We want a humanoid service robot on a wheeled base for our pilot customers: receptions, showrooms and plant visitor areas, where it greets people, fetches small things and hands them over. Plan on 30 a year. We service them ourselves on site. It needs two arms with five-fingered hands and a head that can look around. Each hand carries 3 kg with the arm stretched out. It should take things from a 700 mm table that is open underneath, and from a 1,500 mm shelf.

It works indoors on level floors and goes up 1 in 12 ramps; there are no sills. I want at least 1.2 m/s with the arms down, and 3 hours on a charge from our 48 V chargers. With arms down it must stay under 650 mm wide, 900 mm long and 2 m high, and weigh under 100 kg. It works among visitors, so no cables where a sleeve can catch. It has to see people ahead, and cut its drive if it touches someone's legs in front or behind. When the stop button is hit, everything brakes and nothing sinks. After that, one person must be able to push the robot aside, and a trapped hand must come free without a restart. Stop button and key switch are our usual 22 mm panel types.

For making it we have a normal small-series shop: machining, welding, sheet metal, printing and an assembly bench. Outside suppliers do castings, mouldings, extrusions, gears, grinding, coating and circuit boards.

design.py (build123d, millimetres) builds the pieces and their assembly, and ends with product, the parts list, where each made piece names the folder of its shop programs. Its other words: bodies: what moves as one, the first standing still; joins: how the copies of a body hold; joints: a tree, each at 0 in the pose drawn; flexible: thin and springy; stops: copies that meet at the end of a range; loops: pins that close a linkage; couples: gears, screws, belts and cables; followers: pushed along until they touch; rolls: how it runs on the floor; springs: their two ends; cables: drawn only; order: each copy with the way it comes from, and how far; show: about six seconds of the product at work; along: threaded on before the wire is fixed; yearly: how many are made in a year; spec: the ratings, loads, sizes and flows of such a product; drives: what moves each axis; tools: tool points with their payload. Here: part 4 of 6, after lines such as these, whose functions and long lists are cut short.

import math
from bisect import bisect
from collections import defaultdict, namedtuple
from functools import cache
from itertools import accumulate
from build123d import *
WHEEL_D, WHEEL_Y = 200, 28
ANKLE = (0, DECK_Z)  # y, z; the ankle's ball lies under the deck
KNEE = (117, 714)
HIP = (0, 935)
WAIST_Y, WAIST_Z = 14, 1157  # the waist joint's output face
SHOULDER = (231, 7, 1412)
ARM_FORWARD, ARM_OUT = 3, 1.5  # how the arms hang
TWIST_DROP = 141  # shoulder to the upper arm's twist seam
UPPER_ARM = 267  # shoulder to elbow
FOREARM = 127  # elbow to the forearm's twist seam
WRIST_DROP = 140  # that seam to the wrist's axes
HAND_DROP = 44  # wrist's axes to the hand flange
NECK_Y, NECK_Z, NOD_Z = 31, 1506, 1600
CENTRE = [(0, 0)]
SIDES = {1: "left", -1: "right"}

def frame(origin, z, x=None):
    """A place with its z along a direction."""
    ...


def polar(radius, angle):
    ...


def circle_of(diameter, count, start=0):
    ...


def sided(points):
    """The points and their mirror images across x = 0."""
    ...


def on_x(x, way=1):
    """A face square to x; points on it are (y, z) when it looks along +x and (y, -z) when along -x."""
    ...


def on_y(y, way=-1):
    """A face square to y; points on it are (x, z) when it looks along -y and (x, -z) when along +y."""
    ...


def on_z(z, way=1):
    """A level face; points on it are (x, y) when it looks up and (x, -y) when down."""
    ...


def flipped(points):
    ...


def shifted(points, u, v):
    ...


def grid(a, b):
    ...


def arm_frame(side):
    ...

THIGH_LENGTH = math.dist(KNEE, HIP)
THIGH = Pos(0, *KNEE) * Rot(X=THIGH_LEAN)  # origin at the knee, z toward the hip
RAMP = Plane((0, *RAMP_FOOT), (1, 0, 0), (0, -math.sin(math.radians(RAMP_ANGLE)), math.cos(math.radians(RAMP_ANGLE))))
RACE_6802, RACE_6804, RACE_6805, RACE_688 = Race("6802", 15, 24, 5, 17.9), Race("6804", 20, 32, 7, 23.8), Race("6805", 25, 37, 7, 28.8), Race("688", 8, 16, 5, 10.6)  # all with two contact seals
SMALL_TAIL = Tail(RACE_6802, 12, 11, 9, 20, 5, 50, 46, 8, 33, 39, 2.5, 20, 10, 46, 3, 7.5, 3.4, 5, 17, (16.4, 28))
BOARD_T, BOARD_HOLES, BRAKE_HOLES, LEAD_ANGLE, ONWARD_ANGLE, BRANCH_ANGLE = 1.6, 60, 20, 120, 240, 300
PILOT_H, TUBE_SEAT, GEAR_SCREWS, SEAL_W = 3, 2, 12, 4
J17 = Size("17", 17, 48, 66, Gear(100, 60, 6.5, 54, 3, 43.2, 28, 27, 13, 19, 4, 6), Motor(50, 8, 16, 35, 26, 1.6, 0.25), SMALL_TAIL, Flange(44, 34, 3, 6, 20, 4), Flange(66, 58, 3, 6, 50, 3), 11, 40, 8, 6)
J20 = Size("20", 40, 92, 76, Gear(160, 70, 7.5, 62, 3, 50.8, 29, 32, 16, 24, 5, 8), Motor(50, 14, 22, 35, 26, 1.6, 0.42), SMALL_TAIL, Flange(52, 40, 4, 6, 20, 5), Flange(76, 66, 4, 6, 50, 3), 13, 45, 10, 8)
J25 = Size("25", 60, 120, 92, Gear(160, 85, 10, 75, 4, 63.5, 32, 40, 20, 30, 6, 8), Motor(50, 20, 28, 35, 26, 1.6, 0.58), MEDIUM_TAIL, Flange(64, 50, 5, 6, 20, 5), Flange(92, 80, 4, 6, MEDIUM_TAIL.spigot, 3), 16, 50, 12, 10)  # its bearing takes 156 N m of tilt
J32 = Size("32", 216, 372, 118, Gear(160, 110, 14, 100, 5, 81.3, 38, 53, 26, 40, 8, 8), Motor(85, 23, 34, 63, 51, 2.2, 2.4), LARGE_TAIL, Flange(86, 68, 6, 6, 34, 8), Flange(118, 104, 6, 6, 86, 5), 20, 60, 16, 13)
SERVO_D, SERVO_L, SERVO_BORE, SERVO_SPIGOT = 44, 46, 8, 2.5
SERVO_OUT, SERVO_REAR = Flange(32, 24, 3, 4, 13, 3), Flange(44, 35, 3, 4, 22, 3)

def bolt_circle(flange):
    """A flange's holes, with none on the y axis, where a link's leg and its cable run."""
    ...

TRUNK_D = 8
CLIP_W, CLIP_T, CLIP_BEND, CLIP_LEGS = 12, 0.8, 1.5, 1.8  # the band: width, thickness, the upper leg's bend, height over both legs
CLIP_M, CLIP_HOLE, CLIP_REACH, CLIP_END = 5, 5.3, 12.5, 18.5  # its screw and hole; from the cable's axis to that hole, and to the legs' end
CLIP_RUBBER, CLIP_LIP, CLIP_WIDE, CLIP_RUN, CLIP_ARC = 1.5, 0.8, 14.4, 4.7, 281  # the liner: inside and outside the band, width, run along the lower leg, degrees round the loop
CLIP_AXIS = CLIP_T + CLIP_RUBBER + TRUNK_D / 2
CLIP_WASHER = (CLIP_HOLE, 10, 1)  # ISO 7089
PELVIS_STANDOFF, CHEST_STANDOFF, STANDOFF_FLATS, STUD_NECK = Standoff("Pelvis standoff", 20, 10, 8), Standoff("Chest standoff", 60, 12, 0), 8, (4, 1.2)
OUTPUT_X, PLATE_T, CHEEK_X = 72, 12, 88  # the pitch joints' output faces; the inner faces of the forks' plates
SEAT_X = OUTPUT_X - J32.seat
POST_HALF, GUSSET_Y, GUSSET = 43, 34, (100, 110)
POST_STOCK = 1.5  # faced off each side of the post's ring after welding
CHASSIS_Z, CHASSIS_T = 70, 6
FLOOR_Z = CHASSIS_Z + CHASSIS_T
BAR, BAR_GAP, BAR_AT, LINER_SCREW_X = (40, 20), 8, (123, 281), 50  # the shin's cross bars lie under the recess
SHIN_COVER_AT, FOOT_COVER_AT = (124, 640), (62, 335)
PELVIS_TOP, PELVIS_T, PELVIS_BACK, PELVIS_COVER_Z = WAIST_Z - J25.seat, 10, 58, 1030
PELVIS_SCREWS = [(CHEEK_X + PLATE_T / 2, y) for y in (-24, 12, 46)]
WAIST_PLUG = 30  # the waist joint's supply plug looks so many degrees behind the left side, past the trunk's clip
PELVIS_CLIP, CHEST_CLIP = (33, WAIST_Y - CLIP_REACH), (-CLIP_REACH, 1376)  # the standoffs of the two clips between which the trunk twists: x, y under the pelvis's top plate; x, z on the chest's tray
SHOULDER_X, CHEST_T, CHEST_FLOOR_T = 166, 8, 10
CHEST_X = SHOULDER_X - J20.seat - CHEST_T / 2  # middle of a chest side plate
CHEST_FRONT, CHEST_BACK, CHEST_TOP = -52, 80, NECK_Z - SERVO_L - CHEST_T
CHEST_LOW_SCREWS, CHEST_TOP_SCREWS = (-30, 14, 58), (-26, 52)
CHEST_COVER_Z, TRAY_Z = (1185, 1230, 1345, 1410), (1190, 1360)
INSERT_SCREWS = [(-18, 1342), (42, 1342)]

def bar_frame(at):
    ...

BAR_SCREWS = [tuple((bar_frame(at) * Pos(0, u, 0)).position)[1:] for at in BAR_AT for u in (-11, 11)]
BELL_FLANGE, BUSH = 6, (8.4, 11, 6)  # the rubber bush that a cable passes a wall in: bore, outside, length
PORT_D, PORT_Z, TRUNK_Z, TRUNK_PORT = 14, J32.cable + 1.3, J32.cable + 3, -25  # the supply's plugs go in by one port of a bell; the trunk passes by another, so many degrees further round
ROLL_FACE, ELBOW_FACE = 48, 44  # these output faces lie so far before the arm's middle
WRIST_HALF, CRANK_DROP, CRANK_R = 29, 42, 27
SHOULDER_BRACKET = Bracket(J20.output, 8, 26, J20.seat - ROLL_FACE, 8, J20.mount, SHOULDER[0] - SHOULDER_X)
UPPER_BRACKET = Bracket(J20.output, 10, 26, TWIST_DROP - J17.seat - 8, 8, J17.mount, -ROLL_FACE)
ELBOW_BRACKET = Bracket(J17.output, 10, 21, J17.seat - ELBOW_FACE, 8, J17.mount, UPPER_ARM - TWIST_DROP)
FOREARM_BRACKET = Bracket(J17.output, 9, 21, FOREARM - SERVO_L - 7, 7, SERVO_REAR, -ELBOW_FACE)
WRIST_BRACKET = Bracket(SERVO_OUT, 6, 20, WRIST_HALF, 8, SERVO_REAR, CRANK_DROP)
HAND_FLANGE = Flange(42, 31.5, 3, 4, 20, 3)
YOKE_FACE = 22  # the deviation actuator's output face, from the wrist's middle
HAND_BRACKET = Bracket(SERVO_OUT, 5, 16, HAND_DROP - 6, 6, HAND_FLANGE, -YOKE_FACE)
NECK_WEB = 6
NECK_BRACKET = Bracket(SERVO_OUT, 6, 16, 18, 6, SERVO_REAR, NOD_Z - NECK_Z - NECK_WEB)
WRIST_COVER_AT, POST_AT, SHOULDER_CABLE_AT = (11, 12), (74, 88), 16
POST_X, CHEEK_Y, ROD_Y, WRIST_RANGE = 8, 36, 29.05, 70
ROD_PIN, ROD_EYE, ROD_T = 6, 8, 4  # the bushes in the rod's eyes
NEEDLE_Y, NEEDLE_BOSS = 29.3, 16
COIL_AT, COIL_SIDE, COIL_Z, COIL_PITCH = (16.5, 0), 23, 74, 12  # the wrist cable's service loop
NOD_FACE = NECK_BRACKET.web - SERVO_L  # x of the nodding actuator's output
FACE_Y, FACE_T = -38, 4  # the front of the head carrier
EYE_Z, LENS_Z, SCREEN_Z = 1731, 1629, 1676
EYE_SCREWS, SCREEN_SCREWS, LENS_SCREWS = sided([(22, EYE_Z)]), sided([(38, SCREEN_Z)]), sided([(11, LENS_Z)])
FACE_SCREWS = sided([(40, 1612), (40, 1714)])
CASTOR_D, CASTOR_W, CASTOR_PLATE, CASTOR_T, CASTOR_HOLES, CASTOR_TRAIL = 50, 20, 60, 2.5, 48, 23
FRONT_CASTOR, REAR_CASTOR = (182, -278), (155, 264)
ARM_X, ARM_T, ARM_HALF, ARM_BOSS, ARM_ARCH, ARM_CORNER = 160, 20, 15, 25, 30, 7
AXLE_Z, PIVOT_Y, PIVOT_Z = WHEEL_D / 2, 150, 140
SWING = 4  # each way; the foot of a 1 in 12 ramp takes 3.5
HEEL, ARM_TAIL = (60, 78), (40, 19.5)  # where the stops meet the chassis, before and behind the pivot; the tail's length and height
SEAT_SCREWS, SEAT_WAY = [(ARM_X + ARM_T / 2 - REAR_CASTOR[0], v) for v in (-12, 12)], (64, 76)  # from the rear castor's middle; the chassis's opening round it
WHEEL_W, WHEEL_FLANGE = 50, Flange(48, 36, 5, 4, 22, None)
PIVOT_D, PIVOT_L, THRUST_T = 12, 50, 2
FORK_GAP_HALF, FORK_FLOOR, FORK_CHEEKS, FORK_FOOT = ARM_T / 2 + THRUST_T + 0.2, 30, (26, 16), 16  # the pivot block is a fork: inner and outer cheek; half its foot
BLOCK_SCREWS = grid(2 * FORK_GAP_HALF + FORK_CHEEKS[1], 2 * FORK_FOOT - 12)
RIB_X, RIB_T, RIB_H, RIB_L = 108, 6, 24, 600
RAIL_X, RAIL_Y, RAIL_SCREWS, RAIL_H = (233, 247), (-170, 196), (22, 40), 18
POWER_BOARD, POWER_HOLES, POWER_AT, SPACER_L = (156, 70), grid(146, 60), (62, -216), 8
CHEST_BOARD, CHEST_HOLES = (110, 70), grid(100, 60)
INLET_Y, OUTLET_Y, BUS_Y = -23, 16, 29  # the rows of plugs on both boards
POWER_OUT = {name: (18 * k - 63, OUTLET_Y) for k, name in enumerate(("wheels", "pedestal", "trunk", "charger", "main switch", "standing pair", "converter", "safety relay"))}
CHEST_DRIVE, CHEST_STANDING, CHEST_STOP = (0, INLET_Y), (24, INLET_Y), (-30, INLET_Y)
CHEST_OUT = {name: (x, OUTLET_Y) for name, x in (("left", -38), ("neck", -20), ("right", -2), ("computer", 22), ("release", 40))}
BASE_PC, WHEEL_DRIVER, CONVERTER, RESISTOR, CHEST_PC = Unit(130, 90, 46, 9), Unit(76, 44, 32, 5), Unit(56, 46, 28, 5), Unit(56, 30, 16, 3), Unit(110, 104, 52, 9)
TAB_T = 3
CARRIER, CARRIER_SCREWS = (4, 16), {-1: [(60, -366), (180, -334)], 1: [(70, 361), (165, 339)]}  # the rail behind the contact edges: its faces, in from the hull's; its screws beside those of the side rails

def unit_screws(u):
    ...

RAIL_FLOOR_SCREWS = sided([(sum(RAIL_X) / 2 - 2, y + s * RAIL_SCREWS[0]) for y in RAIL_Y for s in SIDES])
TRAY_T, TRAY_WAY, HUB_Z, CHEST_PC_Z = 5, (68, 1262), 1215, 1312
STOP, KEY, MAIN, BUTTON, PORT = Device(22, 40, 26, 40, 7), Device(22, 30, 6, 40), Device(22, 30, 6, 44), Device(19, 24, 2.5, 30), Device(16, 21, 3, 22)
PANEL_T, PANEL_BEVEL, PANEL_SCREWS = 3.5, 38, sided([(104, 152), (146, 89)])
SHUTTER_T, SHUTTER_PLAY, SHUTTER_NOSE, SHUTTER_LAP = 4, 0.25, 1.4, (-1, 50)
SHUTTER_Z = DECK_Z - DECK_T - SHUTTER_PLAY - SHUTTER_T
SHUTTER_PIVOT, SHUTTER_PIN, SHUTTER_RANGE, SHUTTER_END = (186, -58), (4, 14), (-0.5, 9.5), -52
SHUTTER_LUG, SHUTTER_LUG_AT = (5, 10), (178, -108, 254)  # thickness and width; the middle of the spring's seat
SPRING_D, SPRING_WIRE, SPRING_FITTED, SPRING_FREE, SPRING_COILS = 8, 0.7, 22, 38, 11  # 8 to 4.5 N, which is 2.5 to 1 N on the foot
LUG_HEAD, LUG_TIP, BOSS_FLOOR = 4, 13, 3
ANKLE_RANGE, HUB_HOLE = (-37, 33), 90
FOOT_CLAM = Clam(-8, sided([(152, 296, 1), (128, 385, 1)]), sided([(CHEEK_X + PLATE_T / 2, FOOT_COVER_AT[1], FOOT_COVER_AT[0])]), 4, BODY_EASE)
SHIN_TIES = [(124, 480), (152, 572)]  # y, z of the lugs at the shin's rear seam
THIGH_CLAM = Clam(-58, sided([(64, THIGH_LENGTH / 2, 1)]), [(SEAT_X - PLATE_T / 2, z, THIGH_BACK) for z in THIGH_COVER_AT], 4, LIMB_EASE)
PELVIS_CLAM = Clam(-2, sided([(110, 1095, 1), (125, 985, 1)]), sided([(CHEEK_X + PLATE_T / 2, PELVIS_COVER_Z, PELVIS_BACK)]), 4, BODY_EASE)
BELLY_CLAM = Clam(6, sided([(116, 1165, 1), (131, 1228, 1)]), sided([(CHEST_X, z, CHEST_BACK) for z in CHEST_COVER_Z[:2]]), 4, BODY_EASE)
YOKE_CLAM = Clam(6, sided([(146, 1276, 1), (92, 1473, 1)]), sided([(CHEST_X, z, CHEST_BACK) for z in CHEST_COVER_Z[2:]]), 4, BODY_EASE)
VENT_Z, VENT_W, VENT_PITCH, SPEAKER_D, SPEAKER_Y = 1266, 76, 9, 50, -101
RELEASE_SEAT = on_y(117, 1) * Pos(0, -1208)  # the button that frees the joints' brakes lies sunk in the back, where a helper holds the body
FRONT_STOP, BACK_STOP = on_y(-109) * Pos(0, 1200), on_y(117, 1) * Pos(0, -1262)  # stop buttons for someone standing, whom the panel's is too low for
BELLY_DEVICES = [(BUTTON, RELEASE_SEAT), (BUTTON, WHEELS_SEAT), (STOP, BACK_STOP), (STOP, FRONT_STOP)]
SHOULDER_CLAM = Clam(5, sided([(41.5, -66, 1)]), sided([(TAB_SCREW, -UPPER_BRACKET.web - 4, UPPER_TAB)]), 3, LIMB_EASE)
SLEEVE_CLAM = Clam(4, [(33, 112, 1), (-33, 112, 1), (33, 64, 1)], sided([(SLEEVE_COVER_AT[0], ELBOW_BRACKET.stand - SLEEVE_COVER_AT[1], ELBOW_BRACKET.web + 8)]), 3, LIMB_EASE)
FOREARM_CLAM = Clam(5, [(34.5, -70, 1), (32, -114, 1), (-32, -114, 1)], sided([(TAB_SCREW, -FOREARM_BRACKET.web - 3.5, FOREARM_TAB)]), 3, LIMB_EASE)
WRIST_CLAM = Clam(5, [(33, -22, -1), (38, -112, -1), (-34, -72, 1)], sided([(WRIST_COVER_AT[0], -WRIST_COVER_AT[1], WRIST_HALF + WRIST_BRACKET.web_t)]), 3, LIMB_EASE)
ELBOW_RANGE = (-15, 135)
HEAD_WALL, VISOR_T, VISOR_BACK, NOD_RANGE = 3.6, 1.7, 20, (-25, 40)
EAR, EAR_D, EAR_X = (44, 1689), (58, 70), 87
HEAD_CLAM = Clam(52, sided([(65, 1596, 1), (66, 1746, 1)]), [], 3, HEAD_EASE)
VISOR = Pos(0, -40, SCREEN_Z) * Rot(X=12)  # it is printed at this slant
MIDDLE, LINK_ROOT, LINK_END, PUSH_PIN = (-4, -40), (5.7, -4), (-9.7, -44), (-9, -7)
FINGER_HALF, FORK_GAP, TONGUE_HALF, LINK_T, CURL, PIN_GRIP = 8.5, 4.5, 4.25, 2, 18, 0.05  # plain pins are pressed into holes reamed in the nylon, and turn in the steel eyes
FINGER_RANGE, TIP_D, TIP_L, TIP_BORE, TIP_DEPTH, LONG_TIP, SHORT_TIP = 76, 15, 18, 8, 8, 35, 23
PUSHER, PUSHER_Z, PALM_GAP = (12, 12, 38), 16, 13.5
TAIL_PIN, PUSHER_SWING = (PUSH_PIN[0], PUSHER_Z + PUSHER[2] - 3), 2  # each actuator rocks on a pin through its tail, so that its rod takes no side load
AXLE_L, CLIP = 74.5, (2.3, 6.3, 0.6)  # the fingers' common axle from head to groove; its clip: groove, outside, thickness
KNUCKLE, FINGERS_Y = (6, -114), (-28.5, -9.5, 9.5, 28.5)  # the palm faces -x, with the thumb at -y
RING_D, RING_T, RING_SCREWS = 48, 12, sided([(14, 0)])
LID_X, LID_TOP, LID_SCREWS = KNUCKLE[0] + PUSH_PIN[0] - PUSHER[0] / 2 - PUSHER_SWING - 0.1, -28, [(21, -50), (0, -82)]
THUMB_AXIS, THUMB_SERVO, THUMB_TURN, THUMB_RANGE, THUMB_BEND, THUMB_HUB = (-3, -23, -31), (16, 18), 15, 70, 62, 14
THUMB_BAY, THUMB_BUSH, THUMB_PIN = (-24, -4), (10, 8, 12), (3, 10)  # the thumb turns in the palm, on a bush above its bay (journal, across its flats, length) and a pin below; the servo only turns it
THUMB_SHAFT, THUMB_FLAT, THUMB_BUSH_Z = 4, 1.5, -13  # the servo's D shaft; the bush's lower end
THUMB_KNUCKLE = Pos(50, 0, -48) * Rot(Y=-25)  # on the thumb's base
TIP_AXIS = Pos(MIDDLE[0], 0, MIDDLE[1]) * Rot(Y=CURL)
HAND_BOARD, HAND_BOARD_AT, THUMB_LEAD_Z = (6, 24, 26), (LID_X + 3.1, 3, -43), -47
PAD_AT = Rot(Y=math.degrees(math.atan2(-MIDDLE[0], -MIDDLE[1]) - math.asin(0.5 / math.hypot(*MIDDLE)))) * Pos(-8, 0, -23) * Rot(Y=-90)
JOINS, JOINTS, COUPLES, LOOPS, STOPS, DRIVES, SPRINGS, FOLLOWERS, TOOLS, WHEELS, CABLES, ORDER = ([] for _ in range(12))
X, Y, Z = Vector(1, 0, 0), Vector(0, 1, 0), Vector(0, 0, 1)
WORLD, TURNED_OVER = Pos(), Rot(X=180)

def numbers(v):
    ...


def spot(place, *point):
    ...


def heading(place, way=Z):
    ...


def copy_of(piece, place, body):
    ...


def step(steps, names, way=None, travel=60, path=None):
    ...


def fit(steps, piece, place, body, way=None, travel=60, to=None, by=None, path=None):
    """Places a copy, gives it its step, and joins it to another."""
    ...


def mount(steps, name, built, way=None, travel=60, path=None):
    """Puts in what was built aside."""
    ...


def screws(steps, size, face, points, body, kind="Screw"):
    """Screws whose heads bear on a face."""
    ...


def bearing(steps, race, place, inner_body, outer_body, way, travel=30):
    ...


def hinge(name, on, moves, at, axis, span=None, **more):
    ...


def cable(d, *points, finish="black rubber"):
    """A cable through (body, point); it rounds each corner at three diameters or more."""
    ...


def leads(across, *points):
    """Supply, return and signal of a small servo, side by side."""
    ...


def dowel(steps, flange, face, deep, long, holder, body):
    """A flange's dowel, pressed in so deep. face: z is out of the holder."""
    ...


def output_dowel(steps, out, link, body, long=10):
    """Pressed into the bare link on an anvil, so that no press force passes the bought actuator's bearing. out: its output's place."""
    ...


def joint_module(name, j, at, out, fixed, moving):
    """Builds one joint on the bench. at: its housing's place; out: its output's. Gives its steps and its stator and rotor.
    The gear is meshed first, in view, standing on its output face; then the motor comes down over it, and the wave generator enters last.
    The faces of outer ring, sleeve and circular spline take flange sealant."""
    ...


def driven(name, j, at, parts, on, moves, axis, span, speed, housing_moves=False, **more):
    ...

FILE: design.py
def servo(steps, name, at, out, on, moves, axis, span, speed, travel=20):
    """A bought actuator, set on its ring from the front and screwed from behind."""
    parts = [copy_of("Actuator case", at, on), copy_of("Actuator output", out, moves)]
    built = [{"put": parts}]
    dowel(built, SERVO_REAR, at * Pos(Z=SERVO_L), SERVO_REAR.pin + 2, 10, parts[0], on)
    mount(steps, f"{name} actuator", built, -heading(at), travel)
    hinge(name, on, moves, at.position, axis, span)
    DRIVES.append({"joint": name, "by": parts, "rated": 6, "peak": 14, "speed": speed, "brake": True})


def output_under(foot):
    return foot * frame((0, 0, 0), -Z, Y)


def joint_in(foot, b, seat):
    """The place of the joint that sits in a bracket's ring."""
    return foot * (frame((0, b.web - seat, b.stand), Y, -Z) if b.stand > 0 else frame((0, b.web + b.web_t + seat, b.stand), -Y, Z))


def flange_screws(steps, flange, face, grip, reach, body):
    """face: z is out of the link, x along its leg."""
    length = max(n for n in (6, 8, 10, 12, 14, 16, 20, 25, 30, 35, 40) if n <= grip + reach)
    screws(steps, f"M{flange.screw}x{length}", face, circle_of(flange.circle, flange.count, 180 / flange.count), body)


def ring_screws(steps, j, at, thick, body):
    flange_screws(steps, j.mount, at * Pos(Z=j.seat + thick), thick + j.tail.shield, 2.5 * j.mount.screw, body)


def servo_screws(steps, at, thick, body):
    flange_screws(steps, SERVO_REAR, at * Pos(Z=SERVO_L + thick), thick, 7, body)


def edge_bush(steps, d, face, long, link, body):
    """A rubber ring lines a hole that a cable passes, or what the spigot leaves free of a pilot."""
    fit(steps, f"Edge bush {d}x{long:g}", face * Pos(Z=-long), body, heading(face), long + 2, link, "press")


def trunk_clip(steps, standoff, foot, body):
    """Clamps the trunk on a standoff. foot: z is out of the link, x from the cable to the screw. A spanner reaches the hexagon head from the side, once the trunk is laid."""
    out, top = heading(foot), foot * Pos(Z=standoff.length)
    fit(steps, standoff.name, foot, body, out, 12)
    if not standoff.stud:
        screws(steps, "M5x12", foot * on_z(-TRAY_T, -1), CENTRE, body)
    step(steps, [copy_of(f"P-clip {part}", top * Pos(-CLIP_REACH), body) for part in ("band", "liner")], out, 20)
    fit(steps, "Washer M5", top * Pos(Z=CLIP_LEGS), body, out, 20)
    screws(steps, "M5x10", top * Pos(Z=CLIP_LEGS + CLIP_WASHER[2]), CENTRE, body, "Hexagon screw")


def foot_screws(steps, foot, b, reach, link, body):
    edge_bush(steps, b.foot.pilot, foot * Pos(Z=b.foot_t), b.foot_t - (SERVO_SPIGOT if b.foot is SERVO_OUT else PILOT_H), link, body)
    flange_screws(steps, b.foot, foot * Pos(Z=b.foot_t) * Rot(Z=90), b.foot_t, reach, body)


def socket(at, j, angle=0):
    """A driver board's plug; the one for the incoming cable lies beside the cap's notch."""
    return spot(at, *polar(j.tail.board / 2 - (10 if j.tail is SMALL_TAIL else 12), angle), j.cable)


def out_through(at, j, body):
    return [(body, socket(at, j, ONWARD_ANGLE)), (body, spot(at, 0, 0, j.cable))]


def close_covers(steps, name, clam, place, body, side=1, shape_place=None, travel=120, front_steps=None, rear_steps=None):
    """The rear half goes on the frame, the front half on the rear one."""
    mirrored = lambda x, z, way: (side * x, -way * z)
    own = place if shape_place is None else shape_place
    if rear_steps:
        mount(steps, f"{name} rear", rear_steps, heading(place, Y), travel)
    else:
        fit(steps, f"{name} rear", own, body, heading(place, Y), travel)
    for x, z, y in clam.mounts:
        screws(steps, f"M{clam.screw}x8", place * on_y(y + BOSS_FLOOR, 1), [mirrored(x, z, 1)], body)
    if front_steps:
        mount(steps, f"{name} front", front_steps, heading(place, -Y), travel)
    else:
        fit(steps, f"{name} front", own, body, heading(place, -Y), travel)
    for way in SIDES:
        if ties := [mirrored(*tie) for tie in clam.ties if tie[2] == way]:
            screws(steps, "2.9x13", place * on_y(clam.split + way * LUG_HEAD, way), ties, body, "Tapping screw")


def castor(steps, name, x, y, body):
    at = Pos(x, y, CHASSIS_Z) * Rot(Z=-90)
    axle = at * frame((-CASTOR_TRAIL, 0, CASTOR_D / 2 - CHASSIS_Z), Y)
    parts = [copy_of("Castor plate", at, body), copy_of("Castor fork", at, f"{name} fork"), copy_of("Castor wheel", axle, f"{name} wheel")]
    step(steps, parts, -Z, 20)
    screws(steps, "M5x8", at * on_z(-CASTOR_T, -1), grid(CASTOR_HOLES, CASTOR_HOLES), body, "Button screw")
    hinge(f"{name} swivel", body, f"{name} fork", at.position, Z)
    hinge(name, f"{name} fork", f"{name} wheel", axle.position, X)
    WHEELS.append([name, parts[2]])

def lay_out_chassis(steps):
    chassis = fit(steps, "Chassis", WORLD, "base")
    for side in SIDES:
        fit(steps, "Chassis rib", frame((side * RIB_X - RIB_T / 2, 0, CHASSIS_Z), X, Y), "base", -Z, 30, chassis, "weld")  # stitched fillet welds
    post = fit(steps, "Ankle post", WORLD, "base", Z, 20, chassis, "weld")
    for y in (-GUSSET_Y, GUSSET_Y):
        fit(steps, "Cross rib", Pos(0, y + RIB_T / 2, CHASSIS_Z) * Rot(X=90), "base", -Z, 30, chassis, "weld")
        JOINS.append([fit(steps, "Post gusset", Pos(SEAT_X + POST_STOCK, y + CHASSIS_T / 2, FLOOR_Z) * Rot(X=90), "base", Z, 20, chassis, "weld"), post, "weld"])
    for side, hand in SIDES.items():
        swing, wheel, x, built = f"{hand} swing arm", f"{hand} wheel", side * (ARM_X + ARM_T / 2), []
        arm = fit(built, "Swing arm", Pos(x, PIVOT_Y, PIVOT_Z), swing)
        fit(built, "Pivot bush", frame((side * ARM_X, PIVOT_Y, PIVOT_Z), side * X), swing, side * X, 25, arm, "press")
        hub = frame((side * (ARM_X + ARM_T), WHEEL_Y, AXLE_Z), side * X)
        motor = [copy_of("Hub motor stator", hub, swing), copy_of("Hub motor wheel", hub, wheel)]
        step(built, motor, side * X, 20)
        screws(built, "M5x30", hub * on_z(-ARM_T, -1), bolt_circle(WHEEL_FLANGE), swing)
        seat = Pos(side * REAR_CASTOR[0], REAR_CASTOR[1], CHASSIS_Z) * Rot(Z=90 - 90 * side)
        fit(built, "Castor seat", seat, swing, -Z, 10)
        screws(built, "M6x25", seat * on_z(CHASSIS_T + ARM_TAIL[1]), SEAT_SCREWS, swing)
        pivot = frame((x, PIVOT_Y, PIVOT_Z), side * X)
        fit(steps, "Pivot block", Pos(x, PIVOT_Y, FLOOR_Z) * Rot(Z=90 - 90 * side), "base", Z, 20)
        screws(steps, "M6x16", on_z(CHASSIS_Z, -1), shifted(BLOCK_SCREWS, x, -PIVOT_Y), "base")
        mount(steps, swing, built, Z, 130)
        for at in (-FORK_GAP_HALF, FORK_GAP_HALF - THRUST_T):
            fit(steps, "Thrust washer", pivot * Pos(Z=at), "base", Z, 30)
        fit(steps, "Pivot screw", pivot * Pos(Z=FORK_GAP_HALF + FORK_CHEEKS[1]), "base", side * X, 70)
        for end, (u, v), owner in (("front", FRONT_CASTOR, "base"), ("rear", REAR_CASTOR, swing)):
            castor(steps, f"{end} {hand} castor", side * u, v, owner)
        hinge(f"{hand} swing", "base", swing, (x, PIVOT_Y, PIVOT_Z), X, (-SWING, SWING), holds_by="load")
        hinge(wheel, swing, wheel, hub.position, X)
        STOPS.extend({"joint": f"{hand} swing", "at": end, "between": [arm, chassis]} for end in (-SWING, SWING))
        DRIVES.append({"joint": wheel, "by": motor, "rated": 6.5, "peak": 19, "speed": 810, "brake": True})
        WHEELS.append([wheel, motor[1]])
        start = [("base", (-142, -160, 90)), ("base", (-124, -160, 90))] if side < 0 else [("base", (-142, -174, 81)), ("base", (124, -174, 81))]
        cable(5, *start, ("base", (side * 124, WHEEL_Y, AXLE_Z)), (swing, (side * (ARM_X + ARM_T + 8), WHEEL_Y, AXLE_Z)))
        for y in RAIL_Y:
            fit(steps, "Side rail", Pos(side * sum(RAIL_X) / 2, y, FLOOR_Z) * Rot(Z=90 - 90 * side), "base", Z, 20)
        for end in ("front", "rear"):
            fit(steps, f"Bumper carrier {end} {hand}", WORLD, "base", -Z, 30)
    screws(steps, "M4x16", on_z(CHASSIS_Z - LUG_HEAD, -1), flipped(RAIL_FLOOR_SCREWS), "base")
    screws(steps, "M4x10", on_z(CHASSIS_Z - LUG_HEAD, -1), flipped(sided(CARRIER_SCREWS[-1] + CARRIER_SCREWS[1])), "base")


def lay_out_pedestal(steps):
    j, shin_way = J32, Vector(0, KNEE[0] - ANKLE[0], KNEE[1] - ANKLE[1]).normalized()
    thigh_way, hub_l = heading(THIGH), CHEEK_X - OUTPUT_X
    at = {name: frame((OUTPUT_X, *centre), -X, way) for name, centre, way in (("ankle", ANKLE, -Z), ("knee", KNEE, thigh_way), ("hip", HIP, -thigh_way))}
    out = {name: frame(at[name].position, -X, way) for name, way in (("ankle", shin_way), ("knee", -shin_way), ("hip", Z))}
    parts = {}

    def pitch_joint(built, name, fixed, moving):
        module, parts[name] = joint_module(name, j, at[name], out[name], fixed, moving)
        mount(built, f"{name} joint", module, X, 70)
        screws(built, "M6x35", at[name] * on_z(j.seat + PLATE_T), j.mounts[1::2], fixed)
        bell = fit(built, "Idler bell", at[name], fixed, -X, 30)
        screws(built, "M6x40", at[name] * on_z(j.seat + PLATE_T + BELL_FLANGE), j.mounts[::2], fixed)
        for piece, port in (("Edge bush 14x6", at[name] * on_x(40) * Pos(0, PORT_Z)), ("Cable bush", at[name] * Rot(Z=TRUNK_PORT) * on_x(40) * Pos(0, TRUNK_Z))):
            fit(built, piece, port, fixed, heading(port), 8, bell, "press")
        idler = bearing(built, RACE_6805, at[name] * Pos(Z=OUTPUT_X + CHEEK_X), fixed, moving, -X, 12)
        JOINS.append([idler[0], bell, "press"])
        fit(built, "Output hub", out[name] * TURNED_OVER, moving, X, 10)

    def hub_screws(name, body):
        flange_screws(steps, j.output, out[name] * TURNED_OVER * Pos(Z=hub_l + PLATE_T), hub_l + PLATE_T, j.reach, body)

    pitch_joint(steps, "ankle", "base", "shin")
    built = []
    plate = fit(built, "Shin plate left", WORLD, "shin")
    fit(built, "Liner wall left", WORLD, "shin", -X, 20, plate, "glue")  # foam tape, here and on the right
    mount(steps, "left shin plate", built, X, 160)
    hub_screws("ankle", "shin")
    for along in BAR_AT:
        fit(steps, "Shin bar", bar_frame(along), "shin", -X, 20)
    screws(steps, "M6x25", on_x(CHEEK_X + PLATE_T), BAR_SCREWS, "shin")
    for side, hand in SIDES.items():
        fit(steps, f"Liner floor {hand}", WORLD, "shin", -Y, 320)
        screws(steps, "M4x10", RAMP.location * Pos(Z=BOSS_FLOOR - BAR_GAP), [(side * LINER_SCREW_X, along) for along in BAR_AT], "shin")
    built = []
    fit(built, "Thigh plate", THIGH, "thigh")
    pitch_joint(built, "knee", "thigh", "shin")
    pitch_joint(built, "hip", "thigh", "pelvis")
    mount(steps, "thigh", built, -X, 200)
    hub_screws("knee", "shin")
    built = []
    plate = fit(built, "Shin plate right", WORLD, "shin")
    fit(built, "Liner wall right", WORLD, "shin", X, 20, plate, "glue")
    mount(steps, "right shin plate", built, -X, 160)
    screws(steps, "M6x25", on_x(-CHEEK_X - PLATE_T, -1), flipped(BAR_SCREWS), "shin")
    close_covers(steps, "Thigh cover", THIGH_CLAM, THIGH, "thigh", shape_place=WORLD, travel=220)
    close_covers(steps, "Foot cover", FOOT_CLAM, WORLD, "shin", travel=420)
    for side, hand in SIDES.items():
        fit(steps, f"Shin cover {hand}", WORLD, "shin", side * X, 140)
        screws(steps, "M4x10", on_x(side * (CHEEK_X + PLATE_T + BOSS_FLOOR), side), [(SHIN_COVER_AT[0], side * SHIN_COVER_AT[1])], "shin")
    screws(steps, "2.9x13", on_x(-LUG_HEAD, -1), [(y - 3, -z) for y, z in SHIN_TIES], "shin", "Tapping screw")
    fit(steps, "Pelvis plate left", WORLD, "pelvis", X, 30)
    hub_screws("hip", "pelvis")
    fit(steps, "Pelvis plate right", WORLD, "pelvis", -X, 30)
    waist, built = frame((0, WAIST_Y, WAIST_Z), -Z, polar(1, WAIST_PLUG)), []
    module, parts["waist"] = joint_module("waist", J25, waist, frame(waist.position, -Z, Y), "pelvis", "chest")
    fit(built, "Pelvis top plate", WORLD, "pelvis")
    mount(built, "waist joint", module, Z, 30)
    ring_screws(built, J25, waist, PELVIS_T, "pelvis")
    trunk_clip(built, PELVIS_STANDOFF, frame((*PELVIS_CLIP, PELVIS_TOP - PELVIS_T), -Z, -Y), "pelvis")
    mount(steps, "pelvis top", built, Z, 30)
    screws(steps, "M6x20", on_z(PELVIS_TOP), sided(PELVIS_SCREWS), "pelvis")
    close_covers(steps, "Pelvis cover", PELVIS_CLAM, WORLD, "pelvis", travel=260)
    driven("ankle", j, at["ankle"], parts["ankle"], "base", "shin", X, ANKLE_RANGE, 45)
    driven("knee", j, at["knee"], parts["knee"], "shin", "thigh", X, (-42, 88), 60, housing_moves=True)
    driven("hip", j, at["hip"], parts["hip"], "thigh", "pelvis", X, (-62, 48), 60)
    driven("waist", J25, waist, parts["waist"], "pelvis", "chest", Z, (-90, 90), 90)
    wire_pedestal(at, waist)


LEG_CABLE, ARM_CABLE, HUB_FACE = 6, 4, CHEST_FRONT + SPACER_L + BOARD_T + 4
TRUNK_BOW = (-56, CHEST_CLIP[1] + 34)  # past the chest's clip the trunk bows over and comes down to its plug: x of that leg, z of the bow


def wire_pedestal(at, waist):
    """The trunk runs to the chest in one length. Two clips hold it on the waist's axis, clear of the bore, and the straight run between them takes the waist's twist.
    Beside it the pedestal's own supply goes from driver to driver."""
    j, beside, lane, low = J32, OUTPUT_X - CHEEK_X - PLATE_T - 6.5, OUTPUT_X - PORT_Z, FLOOR_Z + 12
    trunk = lambda name, fixed, moving: [(owner, spot(at[name] * Rot(Z=TRUNK_PORT), x, y, z)) for owner, x, y, z in ((fixed, 66, -1.2, TRUNK_Z), (fixed, -3.2, 2.5, TRUNK_Z), (moving, -3.2, 2.5, beside))]
    onward = lambda name, fixed, moving, plug=ONWARD_ANGLE: [(owner, spot(at[name], *polar(r, angle), z)) for owner, r, angle, z in ((fixed, 24, plug, j.cable), (fixed, 3.2, 297, j.cable + 4), (moving, 3.2, 297, beside))]
    inlet = lambda name, fixed: (fixed, spot(at[name], j.tail.board / 2 - 8, 0, PORT_Z))
    base = lambda *points: [("base", p) for p in points]
    rising = lambda name, z: [base_plug(POWER_OUT[name]), base_plug(POWER_OUT[name], z)]
    ankle, hip, branch = trunk("ankle", "base", "shin"), trunk("hip", "thigh", "pelvis"), onward("hip", "thigh", "pelvis", BRANCH_ANGLE)
    level, upright, (down, crown), plug = PELVIS_TOP - PELVIS_T - PELVIS_STANDOFF.length - CLIP_AXIS, CHEST_FRONT + CHEST_STANDOFF.length + CLIP_AXIS, TRUNK_BOW, HUB_Z + INLET_Y
    in_pelvis = [(hip[-1][1].X, WAIST_Y - 4, 1023), (PELVIS_CLIP[0] + CLIP_WIDE, WAIST_Y, level), (PELVIS_CLIP[0], WAIST_Y, level), (0, WAIST_Y, level)]
    in_chest = [(0, upright, CHEST_CLIP[1]), (0, upright, crown), (down, upright, crown), (down, upright, plug), (0, WAIST_Y - TRUNK_D, plug)]
    cable(TRUNK_D, *base(*rising("trunk", 126), (lane - 2, -160, 126), (lane - 2, -110, 84), (lane - 2, ankle[0][1].Y, low)), *ankle, *trunk("knee", "thigh", "shin")[::-1], *hip,
          *(("pelvis", p) for p in in_pelvis), *(("chest", p) for p in in_chest), chest_plug(CHEST_DRIVE))
    cable(3, chest_plug(CHEST_DRIVE), chest_plug(CHEST_DRIVE, HUB_FACE + 20), chest_plug(CHEST_STANDING, HUB_FACE + 20), chest_plug(CHEST_STANDING))  # the standing pair leaves the trunk's sheath behind its plug
    data = [(0, HUB_FACE + 26, HUB_Z + INLET_Y), (-11, HUB_FACE + 26, HUB_Z + 10), (-11, HUB_FACE + 26, CHEST_PC_Z - CHEST_PC.width / 2)]
    cable(3, chest_plug(CHEST_DRIVE), *(("chest", p) for p in data))  # so does the data pair, for the vision computer
    cable(LEG_CABLE, *base(*rising("pedestal", 116), (lane - 12, -166, 116), (lane - 12, -116, 83), (lane - 12, 0, low), (lane, 0, 170)), inlet("ankle", "base"))
    cable(LEG_CABLE, *onward("ankle", "base", "shin"), *onward("knee", "thigh", "shin")[::-1])
    cable(LEG_CABLE, inlet("knee", "thigh"), *(("thigh", spot(at["knee"], x, y, PORT_Z)) for x, y in ((70, 0), (THIGH_LENGTH / 2, -40), (THIGH_LENGTH - 70, 0))), inlet("hip", "thigh"))  # with slack to unplug it
    cable(ARM_CABLE, *branch, *(("pelvis", p) for p in ((branch[-1][1].X, WAIST_Y + 4, 1023), (80, WAIST_Y + 5, 1023), spot(waist, 70, 0, J25.cable + 8), spot(waist, 40, 0, J25.cable), socket(waist, J25))))


def base_plug(at, z=FLOOR_Z + SPACER_L + BOARD_T + 6, pole=0):
    return POWER_AT[0] + at[0] + 3.6 * pole, POWER_AT[1] + at[1], z


def chest_plug(at, y=HUB_FACE):
    return "chest", (-at[0], y, HUB_Z + at[1])


def lay_out_chest(steps):
    frame_steps, pitch = [], {}
    link = fit(frame_steps, "Chest floor", WORLD, "chest")
    for side, hand in SIDES.items():
        built, at = [], frame((side * SHOULDER_X, *SHOULDER[1:]), -side * X, -Z)
        foot = Pos(at.position) * Rot(X=-ARM_FORWARD) * frame((0, 0, 0), side * X, -side * Z)
        module, parts = joint_module(f"{hand} shoulder pitch", J20, at, output_under(foot), "chest", f"{hand} shoulder")
        fit(built, "Chest side plate", Pos(side * CHEST_X), "chest")
        mount(built, f"{hand} shoulder joint", module, side * X, 30)
        ring_screws(built, J20, at, CHEST_T, "chest")
        mount(frame_steps, f"{hand} chest side", built, side * X, 30)
        driven(f"{hand} shoulder pitch", J20, at, parts, "chest", f"{hand} shoulder", -X, (-60, 205), 140)
        lane = side * (SHOULDER_X - J20.cable)
        cable(ARM_CABLE, chest_plug(CHEST_OUT[hand]), chest_plug(CHEST_OUT[hand], SHOULDER[1]), ("chest", (lane, SHOULDER[1], 1290)), ("chest", socket(at, J20)))
        pitch[side] = at, foot
    screws(frame_steps, "M5x20", on_z(WAIST_Z, -1), sided([(CHEST_X, -y) for y in CHEST_LOW_SCREWS]), "chest")
    mount(steps, "chest frame", frame_steps, Z, 30)
    edge_bush(steps, J25.output.pilot, Pos(0, WAIST_Y, WAIST_Z + CHEST_FLOOR_T), CHEST_FLOOR_T - PILOT_H, link, "chest")
    flange_screws(steps, J25.output, Pos(0, WAIST_Y, WAIST_Z + CHEST_FLOOR_T) * Rot(Z=90), CHEST_FLOOR_T, J25.reach, "chest")
    built, inside = [], on_y(CHEST_FRONT, 1)
    tray = fit(built, "Chest tray", WORLD, "chest")
    fit(built, "Cable bush", on_y(CHEST_FRONT + (BUSH[2] - TRAY_T) / 2) * Pos(*TRAY_WAY), "chest", -Y, 8, tray, "press")
    fit(built, "Chest computer", inside * Pos(0, -CHEST_PC_Z), "chest", Y, 20)
    screws(built, "M4x8", inside * Pos(0, -CHEST_PC_Z, TAB_T), unit_screws(CHEST_PC), "chest")
    power_board(built, "Chest board", CHEST_HOLES, inside * Pos(0, -HUB_Z) * Rot(Z=180), "chest")
    trunk_clip(built, CHEST_STANDOFF, frame((CHEST_CLIP[0], CHEST_FRONT, CHEST_CLIP[1]), Y, -X), "chest")
    mount(steps, "chest tray", built, -Y, 80)
    screws(steps, "M4x12", on_y(CHEST_FRONT - TRAY_T), sided([(CHEST_X, z) for z in TRAY_Z]), "chest")
    for side, hand in SIDES.items():
        fit(steps, f"Side insert {hand}", WORLD, "chest", side * X, 90)
        screws(steps, "M4x10", on_x(side * (CHEST_X + CHEST_T / 2 + BOSS_FLOOR), side), [(y, side * z) for y, z in INSERT_SCREWS], "chest")
    cable(3, chest_plug(CHEST_OUT["computer"]), chest_plug(CHEST_OUT["computer"], -20), ("chest", (-CHEST_OUT["computer"][0], -20, CHEST_PC_Z - CHEST_PC.width / 2)))
    cable(3, ("chest", (CHEST_PC.length / 2, -30, 1275)), *(("chest", (TRAY_WAY[0], y, TRAY_WAY[1])) for y in (-30, -75)), ("chest", (0, -75, VENT_Z)), ("chest", (0, SPEAKER_Y + 16, VENT_Z)))
    return pitch


def power_board(steps, piece, holes, face, body):
    step(steps, [copy_of("Board spacer", face * Pos(*p), body) for p in holes], heading(face), 10)
    fit(steps, piece, face * Pos(Z=SPACER_L), body, heading(face), 10)
    screws(steps, "M3x14", face * Pos(Z=SPACER_L + BOARD_T), holes, body)


def lay_out_head(steps):
    built, yaw = [], frame((0, NECK_Y, NECK_Z), -Z, X)
    fit(built, "Chest top plate", WORLD, "chest")
    servo(built, "neck yaw", yaw, yaw, "chest", "neck", Z, (-80, 80), 120)
    servo_screws(built, yaw, CHEST_T, "chest")
    mount(steps, "chest top", built, Z, 30)
    screws(steps, "M4x16", on_z(CHEST_TOP + CHEST_T), sided([(CHEST_X, y) for y in CHEST_TOP_SCREWS]), "chest")
    built = []
    belly = fit(built, "Belly cover front", WORLD, "chest")
    fit(built, "Speaker", on_y(SPEAKER_Y, 1) * Pos(0, -VENT_Z), "chest", Y, 30, belly, "glue")
    back = []
    fit(back, "Belly cover rear", WORLD, "chest")
    for device, at in BELLY_DEVICES:
        cover, out = built if at is FRONT_STOP else back, heading(at)
        fit(cover, "Emergency stop" if device is STOP else "Push button", at, "chest", out, 50)
        fit(cover, f"Panel nut {device.hole}", at * Pos(Z=-PANEL_T), "chest", -out, 45)
    close_covers(steps, "Belly cover", BELLY_CLAM, WORLD, "chest", travel=160, front_steps=built, rear_steps=back)
    cable(ARM_CABLE, chest_plug(CHEST_OUT["release"]), chest_plug(CHEST_OUT["release"], 60), *(("chest", spot(RELEASE_SEAT, 0, 0, -BUTTON.deep - away)) for away in (20, 0)))
    tail = lambda device, at: [("chest", spot(at, 0, 0, -device.deep - away)) for away in (0, 10)]
    for device, at in BELLY_DEVICES[1:3]:  # the leads of the back's other two devices part from that one
        cable(2.5, *tail(BUTTON, RELEASE_SEAT), *tail(device, at)[::-1])
    low, ahead = WAIST_Z + CHEST_FLOOR_T + 4, CHEST_FRONT - TRAY_T - 3.4  # the front stop's lead passes under the tray
    cable(2.5, chest_plug(CHEST_STOP), chest_plug(CHEST_STOP, -24),
          *(("chest", p) for p in ((-CHEST_STOP[0], -24, low), (-CHEST_STOP[0], ahead, low), (0, ahead, FRONT_STOP.position.Z), spot(FRONT_STOP, 0, 0, -STOP.deep))))
    close_covers(steps, "Yoke cover", YOKE_CLAM, WORLD, "chest", travel=160)
    foot = Pos(0, NECK_Y, NECK_Z + NECK_WEB) * Rot(Z=-90)
    nod = joint_in(foot, NECK_BRACKET, SERVO_L)
    built = []
    link = fit(built, "Neck sleeve", Pos(0, NECK_Y, NECK_Z), "neck")
    output_dowel(built, yaw, link, "neck", 16)
    mount(steps, "neck sleeve", built, Z, 60)
    link = fit(steps, "Neck bracket", foot, "neck", Z, 60)
    edge_bush(steps, SERVO_OUT.pilot, foot * Pos(Z=NECK_BRACKET.foot_t), NECK_BRACKET.foot_t, link, "neck")
    flange_screws(steps, SERVO_OUT, foot * Pos(Z=NECK_BRACKET.foot_t), NECK_BRACKET.foot_t + NECK_WEB, 7, "neck")
    servo(steps, "neck pitch", nod, nod, "neck", "head", X, NOD_RANGE, 120)
    servo_screws(steps, nod, NECK_BRACKET.web_t, "neck")
    edge_bush(steps, SERVO_REAR.pilot, nod * Pos(Z=SERVO_L + NECK_BRACKET.web_t), NECK_BRACKET.web_t - SERVO_SPIGOT, link, "neck")
    built, behind = [], on_y(FACE_Y + FACE_T, 1)
    link = fit(built, "Head carrier", WORLD, "head")
    output_dowel(built, nod, link, "head")
    for z in (EYE_Z, LENS_Z):
        fit(built, "Cable bush", on_y(FACE_Y, 1) * Pos(0, -z), "head", Y, 8, link, "press")
    for piece, z, points in (("Depth camera", EYE_Z, EYE_SCREWS), ("Display", SCREEN_Z, SCREEN_SCREWS), ("Small camera", LENS_Z, LENS_SCREWS)):
        fit(built, piece, on_y(FACE_Y) * Pos(0, z), "head", -Y, 10)
        screws(built, "M3x8", behind, flipped(points), "head")
    mount(steps, "head carrier", built, -X, 90)
    edge_bush(steps, SERVO_OUT.pilot, nod * TURNED_OVER * Pos(Z=5), 5 - SERVO_SPIGOT, link, "head")
    flange_screws(steps, SERVO_OUT, nod * TURNED_OVER * Pos(Z=5), 5, 7, "head")
    built = []
    face = fit(built, "Head cover front", WORLD, "head")
    fit(built, "Visor", VISOR, "head", -Y, 100, face, "glue")
    for side in SIDES:
        ear = frame((side * EAR_X, *EAR), side * X)
        fit(built, "Ear lamp", ear * Pos(-sum(EAR_D) / 4, 0), "head", side * X, 15, face, "glue")
        fit(built, "Ear ring", ear, "head", side * X, 10, face, "glue")
        lamp = spot(ear, -sum(EAR_D) / 4, 0, -10)
        cable(3, ("head", (side * 8, FACE_Y, 1690)), ("head", (side * 8, lamp.Y, EAR[1])), ("head", lamp))
    mount(steps, "face", built, -Y, 170)
    screws(steps, "2.9x13", behind, flipped(FACE_SCREWS), "head", "Tapping screw")
    fit(steps, "Head cover rear", WORLD, "head", Y, 100)
    screws(steps, "2.9x13", on_y(HEAD_CLAM.split + LUG_HEAD, 1), [(x, -z) for x, z, _ in HEAD_CLAM.ties], "head", "Tapping screw")
    outlet, y = CHEST_OUT["neck"], NECK_Y - 2.2  # the neck's drives
    cable(3, chest_plug(outlet), chest_plug(outlet, y), ("chest", (0, y, 1330)), ("chest", (0, y, NECK_Z - SERVO_L)))
    cable(3, ("neck", (0, y, NECK_Z - 4)), ("neck", (0, y, NOD_Z - SERVO_D / 2)))
    y, port = NECK_Y + 1.6, CHEST_FRONT + CHEST_PC.height / 2  # the head's data lead, from the computer through both bores to the hub board
    cable(ARM_CABLE, *(("chest", p) for p in ((0, port, CHEST_PC_Z + CHEST_PC.width / 2), (0, port, 1385), (25, NECK_Y + 20, 1395), (0, y, 1425))),
          *(("neck", p) for p in ((0, y, 1535), (12, NECK_Y + 24, 1560), (46, NECK_Y + 24, 1580), (46, NECK_Y, NOD_Z))),
          *(("head", p) for p in ((NOD_FACE - 16, NECK_Y, NOD_Z), (NOD_FACE - 16, NECK_Y, SCREEN_Z), (4, 0, SCREEN_Z), (4, FACE_Y, SCREEN_Z))))
    for z, start in ((EYE_Z, 1700), (LENS_Z, 1660)):
        cable(3, ("head", (0, FACE_Y, start)), ("head", (0, FACE_Y + 20, start)), ("head", (0, FACE_Y + 20, z)), ("head", (0, FACE_Y, z)))


def lay_out_finger(steps, name, place, owner, holder, tip, thumb):
    """Link, pins and both phalanges on their tongue; the actuator's rod is pinned to the first phalanx."""
    first, second, link, case, pusher = (f"{name} {part}" for part in ("first", "second", "link", "case", "pusher"))
    across, back, built = heading(place, Y), heading(place, X), []
    pin = lambda at, long: place * on_y(long / 2) * Pos(*at)
    parts = [copy_of("Finger actuator", place, case), copy_of("Finger actuator rod", place, pusher)]
    if thumb:
        step(steps, parts, path=[-back * 3.7, heading(place, -Z) * 60])
        fit(steps, "Pin 3x16", pin(TAIL_PIN, 16), owner, across, 20, holder, "press")
    else:
        pinned = [{"put": parts}]
        fit(pinned, "Pin 3x16", pin(TAIL_PIN, 16), owner, across, 18)
        mount(steps, case, pinned, -back, 30)
    end = fit(built, f"Second phalanx {tip}", place, second)
    fit(built, "Fingertip", place * TIP_AXIS * Pos(Z=-{"long": LONG_TIP, "short": SHORT_TIP}[tip]), second, heading(place * TIP_AXIS, -Z), 12, end, "glue")
    run = Vector(LINK_END[0] - LINK_ROOT[0], 0, LINK_END[1] - LINK_ROOT[1])
    fit(built, "Finger link", place * frame((LINK_ROOT[0], -LINK_T / 2, LINK_ROOT[1]), Y, run), link, -back, 25)
    fit(built, "Pin 2x8", pin(LINK_END, 8), second, across, 10, end, "press")
    mount(steps, name, built, heading(place, -Z), 30)
    fit(steps, "Pin 2x8", pin(LINK_ROOT, 8), owner, path=[across * 9, back * 30], to=holder, by="press")
    phalanx = fit(steps, "First phalanx", place, first, path=[heading(place, Vector(-PUSH_PIN[0], 0, -PUSH_PIN[1]).normalized()) * 4.5, back * 40])
    fit(steps, "Pin 3x16", pin(MIDDLE, 16), second, across, 18, end, "press")
    fit(steps, "Pin 3x16", pin(PUSH_PIN, 16), first, across, 18, phalanx, "press")
    fit(steps, "Finger pad", place * PAD_AT, first, -back, 10, phalanx, "glue")
    if thumb:  # the fingers share one pin
        fit(steps, "Pin 3x16", pin((0, 0), 16), owner, across, 18, holder, "press")
    at = lambda p: spot(place, p[0], 0, p[1])
    hinge(name, owner, first, place.position, across, (0, THUMB_BEND if thumb else FINGER_RANGE))
    hinge(f"{name} middle", first, second, at(MIDDLE), across)
    hinge(f"{name} link", owner, link, at(LINK_ROOT), across)
    hinge(f"{name} case", owner, case, at(TAIL_PIN), across)
    JOINTS.append({"name": f"{name} pusher", "type": "slide", "on": case, "moves": pusher, "at": numbers(at(PUSH_PIN)), "axis": numbers(heading(place)), "range": [0, 2 * -PUSH_PIN[1] + 0.2]})
    LOOPS.append({"between": [link, second], "at": numbers(at(LINK_END)), "axis": numbers(across)})
    LOOPS.append({"between": [first, pusher], "at": numbers(at(PUSH_PIN)), "axis": numbers(across)})
    DRIVES.append({"joint": name, "by": parts, "rated": 0.6, "peak": 1.1, "speed": 90, "brake": True})  # 70 and 130 N on a lever of 9; the brake is the screw's self-locking

def lay_out_hand(side, place):
    hand, steps, thumb_steps = SIDES[side], [], []
    owner, thumb = f"{hand} hand", f"{hand} thumb base"
    own = lambda x, y, z: Pos(side * x, y, z)
    palm = fit(steps, f"Palm {hand}", place, owner)
    board = place * own(*HAND_BOARD_AT)
    fit(steps, "Hand controller", board, owner, heading(place, -side * X), 20, palm, "glue")
    fingers = list(zip(("index", "middle finger", "ring finger", "little finger"), FINGERS_Y))
    for name, y in fingers[::side]:
        lay_out_finger(steps, f"{hand} {name}", place * own(KNUCKLE[0], y, KNUCKLE[1]) * Rot(Z=90 - 90 * side), owner, palm, "short" if y > 20 else "long", False)
        leads(heading(place, X), (owner, spot(place * own(LID_X + 2.3, 3 + y / 8, -56))), (owner, spot(place * own(LID_X + 2.8, y, -59.9))))
    axle = place * own(KNUCKLE[0], 0, KNUCKLE[1]) * on_y(-AXLE_L / 2)
    pin = fit(steps, "Knuckle axle", axle, owner, heading(axle), 80)
    fit(steps, "Axle clip", axle * Pos(Z=-AXLE_L - CLIP[2]), owner, heading(axle, -X), 15, pin, "snap")
    fit(steps, f"Palm lid {hand}", place, owner, heading(place, -side * X), 20)
    screws(steps, "2.9x9.5", place * on_x(side * (LID_X - 2.5), -side), [(y, -side * z) for y, z in LID_SCREWS], owner, "Tapping screw")
    swing = place * own(*THUMB_AXIS) * Rot(Z=-90 - side * THUMB_TURN)
    base = fit(thumb_steps, "Thumb base", swing, thumb)
    lay_out_finger(thumb_steps, f"{hand} thumb", swing * THUMB_KNUCKLE, thumb, base, "short", True)
    mount(steps, thumb, thumb_steps, heading(swing, X), 60)
    fit(steps, "Pin 3x10", swing * Pos(Z=THUMB_BAY[0] - 4), thumb, heading(place), 50, base, "press")
    fit(steps, "Thumb bush", swing * Pos(Z=THUMB_BUSH_Z), thumb, heading(place), 30, base, "press")
    parts = [copy_of("Thumb servo", swing, owner), copy_of("Thumb servo shaft", swing, thumb)]
    step(steps, parts, heading(place), 35)
    JOINS.append([parts[0], palm, "glue"])
    hinge(f"{hand} thumb swing", owner, thumb, swing.position, heading(place, -side * Z), (0, THUMB_RANGE))
    DRIVES.append({"joint": f"{hand} thumb swing", "by": parts, "rated": 0.3, "peak": 0.6, "speed": 120, "brake": True})  # the brake is the gear's self-locking
    ring = fit(steps, "Hand ring", place * Rot(Z=90 - 90 * side), owner, heading(place), 10)
    dowel(steps, HAND_FLANGE, place * Rot(Z=-90 * side), HAND_FLANGE.pin + 2, 10, ring, owner)
    screws(steps, "2.9x13", place * on_z(4 - RING_T), RING_SCREWS, owner, "Tapping screw")
    TOOLS.append({"on": palm, "at": numbers(spot(place * own(-30, 0, -95))), "payload_kg": 3})
    leads(heading(place, X), (owner, spot(place * own(THUMB_AXIS[0], THUMB_AXIS[1] + 8, -15))), (owner, spot(place * own(THUMB_AXIS[0], -2, -15))), (owner, spot(place * own(-5, 0, -30))))
    leads(heading(place), (thumb, spot(swing * THUMB_KNUCKLE, PUSH_PIN[0] - PUSHER[0] / 2, 0, PUSHER_Z + PUSHER[2] - 11.5)), (thumb, spot(swing, 0, 0, THUMB_LEAD_Z - THUMB_AXIS[2])),
          *((owner, spot(place * own(LID_X + 2.5, y, THUMB_LEAD_Z))) for y in (-16, -9)))
    return steps


def lay_out_arm(steps, side, pitch, shoulder_foot):
    hand, arm = SIDES[side], arm_frame(side)
    shoulder, upper, elbow_link, forearm, wrist, crank, rod_body, yoke_link, palm = (f"{hand} {n}" for n in ("shoulder", "upper arm", "elbow link", "forearm", "wrist", "crank", "rod", "wrist yoke", "hand"))
    out, back, up = heading(arm, side * X), heading(arm, Y), heading(arm)
    upper_foot, elbow_foot = arm * frame((0, -ROLL_FACE, 0), -Y, -X), arm * frame((0, 0, -TWIST_DROP), -Z, -X)
    forearm_foot, wrist_foot = arm * frame((0, -ELBOW_FACE, -UPPER_ARM), -Y, -X), arm * frame((0, 0, -UPPER_ARM - FOREARM), -Z, -X)
    roll, twist, elbow = joint_in(shoulder_foot, SHOULDER_BRACKET, J20.seat), joint_in(upper_foot, UPPER_BRACKET, J17.seat), joint_in(elbow_foot, ELBOW_BRACKET, J17.seat)
    turn, bend = joint_in(forearm_foot, FOREARM_BRACKET, SERVO_L), joint_in(wrist_foot, WRIST_BRACKET, SERVO_L)
    centre = arm * Pos(Z=-UPPER_ARM - FOREARM - WRIST_DROP)
    yoke = centre * Rot(Z=90 - 90 * side)
    hand_foot = yoke * frame((YOKE_FACE, 0, 0), X, -Y)
    tilt = output_under(hand_foot)

    link = fit(steps, "Shoulder bracket", shoulder_foot, shoulder, side * X, 20)
    foot_screws(steps, shoulder_foot, SHOULDER_BRACKET, J20.reach, link, shoulder)
    grip = shoulder_foot * on_y(SHOULDER_BRACKET.web + SHOULDER_BRACKET.web_t) * Pos(0, SHOULDER_CABLE_AT)
    fit(steps, "Cable grip", grip, shoulder, -heading(grip), 18, link, "press")
    module, parts = joint_module(f"{hand} shoulder roll", J20, roll, output_under(upper_foot), shoulder, upper)
    mount(steps, f"{hand} roll joint", module, -back, 110)
    ring_screws(steps, J20, roll, SHOULDER_BRACKET.web_t, shoulder)
    driven(f"{hand} shoulder roll", J20, roll, parts, shoulder, upper, -side * back, (-20, 135), 140)

    built = []
    link = fit(built, "Upper arm bracket", upper_foot, upper)
    module, parts = joint_module(f"{hand} arm twist", J17, twist, output_under(elbow_foot), upper, elbow_link)
    mount(built, f"{hand} twist joint", module, -up, 30)
    ring_screws(built, J17, twist, UPPER_BRACKET.web_t, upper)
    mount(steps, upper, built, -back, 110)
    foot_screws(steps, upper_foot, UPPER_BRACKET, J20.reach, link, upper)
    driven(f"{hand} arm twist", J17, twist, parts, upper, elbow_link, side * up, (-45, 225), 180)

    link = fit(steps, "Elbow bracket", elbow_foot, elbow_link, -up, 20)
    foot_screws(steps, elbow_foot, ELBOW_BRACKET, J17.reach, link, elbow_link)
    module, parts = joint_module(f"{hand} elbow", J17, elbow, output_under(forearm_foot), elbow_link, forearm)
    mount(steps, f"{hand} elbow joint", module, -back, 30)
    ring_screws(steps, J17, elbow, ELBOW_BRACKET.web_t, elbow_link)
    driven(f"{hand} elbow", J17, elbow, parts, elbow_link, forearm, side * back, ELBOW_RANGE, 180, after={f"{hand} arm twist": 90})

    built = []
    link = fit(built, "Forearm bracket", forearm_foot, forearm)
    servo(built, f"{hand} forearm twist", turn, output_under(wrist_foot), forearm, wrist, side * up, (-225, 45), 200)  # 135 each way from the palm facing inward
    servo_screws(built, turn, FOREARM_BRACKET.web_t, forearm)
    mount(steps, forearm, built, -back, 90)
    foot_screws(steps, forearm_foot, FOREARM_BRACKET, J17.reach, link, forearm)

    built = []
    frame_piece = fit(built, "Wrist bracket", wrist_foot, wrist)
    output_dowel(built, output_under(wrist_foot), frame_piece, wrist)
    mount(steps, f"{hand} wrist bracket", built, -up, 20)
    foot_screws(steps, wrist_foot, WRIST_BRACKET, 7, frame_piece, wrist)
    crank_at = arm * frame((0, WRIST_HALF - SERVO_L, -UPPER_ARM - FOREARM - CRANK_DROP), -Y, side * X)
    servo(steps, f"{hand} wrist pitch", bend, crank_at * TURNED_OVER, wrist, crank, side * back, (-WRIST_RANGE, WRIST_RANGE), 200)
    servo_screws(steps, bend, WRIST_BRACKET.web_t, wrist)
    built = []
    link = fit(built, "Wrist crank", crank_at, crank)
    output_dowel(built, crank_at * TURNED_OVER, link, crank)
    fit(built, "Dowel 8x18", crank_at * Pos(Z=PILOT_H), crank, -back, 12, link, "press")
    mount(steps, crank, built, -back, 15)
    flange_screws(steps, SERVO_OUT, crank_at * Pos(Z=5), 5, 7, crank)
    built = []
    yoke_piece = fit(built, "Wrist yoke", yoke, yoke_link)
    for way, long in ((-1, 18), (1, 12)):
        pin = fit(built, f"Dowel 8x{long}", centre * frame((0, way * (SERVO_D / 2 + 0.6), 0), way * Y), yoke_link, way * back, 10, yoke_piece, "press")
    rings = bearing(built, RACE_688, centre * frame((0, WRIST_HALF, 0), Y), yoke_link, wrist, back, 10)
    servo(built, f"{hand} wrist deviation", tilt, tilt, yoke_link, palm, -heading(arm, X), (-30, 20), 200, 55)
    servo_screws(built, tilt, 5, yoke_link)
    mount(steps, yoke_link, built, -back, 30)
    low, high = spot(centre, side * CRANK_R, -ROD_Y, 0), spot(centre, side * CRANK_R, -ROD_Y, WRIST_DROP - CRANK_DROP)
    built = []
    link = fit(built, "Wrist rod", frame(low - back * ROD_T * (side < 0), -side * back, out), rod_body)
    for point in (low, high):
        fit(built, "Rod bush", frame(point, -back, out), rod_body, -back, 8, link, "press")
    mount(steps, rod_body, built, -back, 15)
    for point, owner in ((low, yoke_link), (high, crank)):
        fit(steps, "Rod screw", frame(point - back * (ROD_T + 0.25), -back, out), owner, -back, 12)
    built = []
    cheek = fit(built, f"Wrist cheek {hand}", wrist_foot, wrist)
    for z, owner in ((0, yoke_link), (WRIST_DROP - CRANK_DROP, crank)):
        needle = centre * frame((0, -NEEDLE_Y - 0.2, z), -Y)
        unit = [copy_of("Needle bearing cup", needle, wrist), copy_of("Needle bearing needles", needle, owner)]
        step(built, unit, -back, 15)
        JOINS.append([unit[0], cheek, "press"])
    mount(steps, f"{hand} wrist cheek", built, -back, 75)
    screws(steps, "M4x16", wrist_foot * on_y(WRIST_HALF + WRIST_BRACKET.web_t, 1), [(side * POST_X, -z) for z in POST_AT], wrist)
    JOINS.extend([[rings[0], pin, "press"], [rings[1], frame_piece, "glue"]])
    hinge(f"{hand} wrist yoke", wrist, yoke_link, centre.position, side * back)
    hinge(f"{hand} wrist rod", crank, rod_body, high, side * back)
    LOOPS.append({"between": [rod_body, yoke_link], "at": numbers(low), "axis": numbers(back)})

    flange = centre * Pos(Z=-HAND_DROP)
    built, pinned = lay_out_hand(side, flange), []
    link = fit(pinned, "Hand bracket", hand_foot, palm)
    output_dowel(pinned, tilt, link, palm)
    mount(built, f"{hand} hand bracket", pinned, up, 10)
    flange_screws(built, HAND_FLANGE, flange * Pos(Z=HAND_BRACKET.web_t), HAND_BRACKET.web_t, 7, palm)
    mount(steps, palm, built, out, 80)
    foot_screws(steps, hand_foot, HAND_BRACKET, 7, link, palm)

    for name, clam, drop, owner in (("Shoulder", SHOULDER_CLAM, 0, upper), ("Sleeve", SLEEVE_CLAM, UPPER_ARM, elbow_link), ("Forearm", FOREARM_CLAM, UPPER_ARM, forearm), ("Wrist", WRIST_CLAM, UPPER_ARM + FOREARM, wrist)):
        close_covers(steps, f"{name} cover {hand}", clam, arm * Pos(Z=-drop), owner, side, travel=90)

    d, lane = ARM_CABLE, ARM_CABLE / 2 + 0.6
    cable(d, *out_through(pitch, J20, "chest"), *((shoulder, spot(shoulder_foot, 0, y, SHOULDER_CABLE_AT)) for y in (0, J20.cable - ROLL_FACE)), (shoulder, socket(roll, J20)))
    b, deep = UPPER_BRACKET, TWIST_DROP - J17.cable
    cable(d, *out_through(roll, J20, shoulder), (upper, spot(upper_foot, 0, 0, b.foot_t + lane)), (upper, spot(upper_foot, 0, deep, b.foot_t + lane)), (upper, socket(twist, J17)))
    cable(d, *out_through(twist, J17, upper), (elbow_link, spot(elbow_foot, 0, 0, 35)), (elbow_link, spot(elbow_foot, 0, J17.cable - ELBOW_FACE, 93)), (elbow_link, socket(elbow, J17)))
    b = FOREARM_BRACKET
    cable(d, *out_through(elbow, J17, elbow_link), (forearm, spot(forearm_foot, 0, 0, b.foot_t + lane)), (forearm, spot(forearm_foot, 0, 54, b.foot_t + lane)), (forearm, spot(forearm_foot, 0, 54, b.stand)), (forearm, spot(turn, 0, 0, SERVO_L)))
    cable(3, (wrist, spot(wrist_foot, 0, 0, -4)), (wrist, spot(wrist_foot, 0, 0, CRANK_DROP - SERVO_D / 2)))
    # A coil of a turn and three quarters makes this cable 170 long; at the ends of the wrist's range its shortest way is 90.
    coil = [(COIL_AT[0] + u * COIL_SIDE / 2, COIL_AT[1] + v * COIL_SIDE / 2, COIL_Z + k * COIL_PITCH / 4) for k, (u, v) in enumerate(2 * [(-1, -1), (1, -1), (1, 1), (-1, 1)])]
    x, y, _ = coil[0]
    cable(3, *((wrist, spot(wrist_foot, -side * u, v, w)) for u, v, w in ((x, y, CRANK_DROP + 21), *coil)), (yoke_link, spot(wrist_foot, -side * x, coil[-1][1], WRIST_DROP - 21)))
    b = HAND_BRACKET
    cable(3, (palm, spot(hand_foot, 0, 0, -4)), (palm, spot(hand_foot, 0, 0, b.foot_t + 2.6)), (palm, spot(hand_foot, 0, 30, b.foot_t + 2.6)), (palm, spot(hand_foot, 0, 30, b.stand)), (palm, spot(flange, -side * 3, 0, -30)))


def lay_out_shutter(steps, side, hull):
    name, seat, pivot = f"{SIDES[side]} shutter", Vector(side * SHUTTER_LUG_AT[0], *SHUTTER_LUG_AT[1:]), Vector(side * SHUTTER_PIVOT[0], SHUTTER_PIVOT[1], SHUTTER_Z + SHUTTER_T / 2)
    spring = fit(steps, "Shutter spring", frame(seat, side * X), "base", path=[-side * X * 9, Z * 20])
    leaf = fit(steps, f"Shutter {SIDES[side]}", WORLD, name, path=[-side * X * 4, Z * 20])
    fit(steps, "Dowel 4x14", Pos(pivot + Z * (SHUTTER_T / 2 - SHUTTER_PIN[1])), "base", Z, 20, hull, "press")
    hinge(name, "base", name, pivot, -side * Z, SHUTTER_RANGE)
    STOPS.extend({"joint": name, "at": end, "between": [leaf, hull]} for end in SHUTTER_RANGE)
    SPRINGS.append({"copy": spring, "from": [name, numbers(seat)], "to": ["base", numbers(seat + side * X * SPRING_FITTED)]})
    FOLLOWERS.append({"joint": name, "between": [leaf, "Foot cover front-1"], "toward": 1})
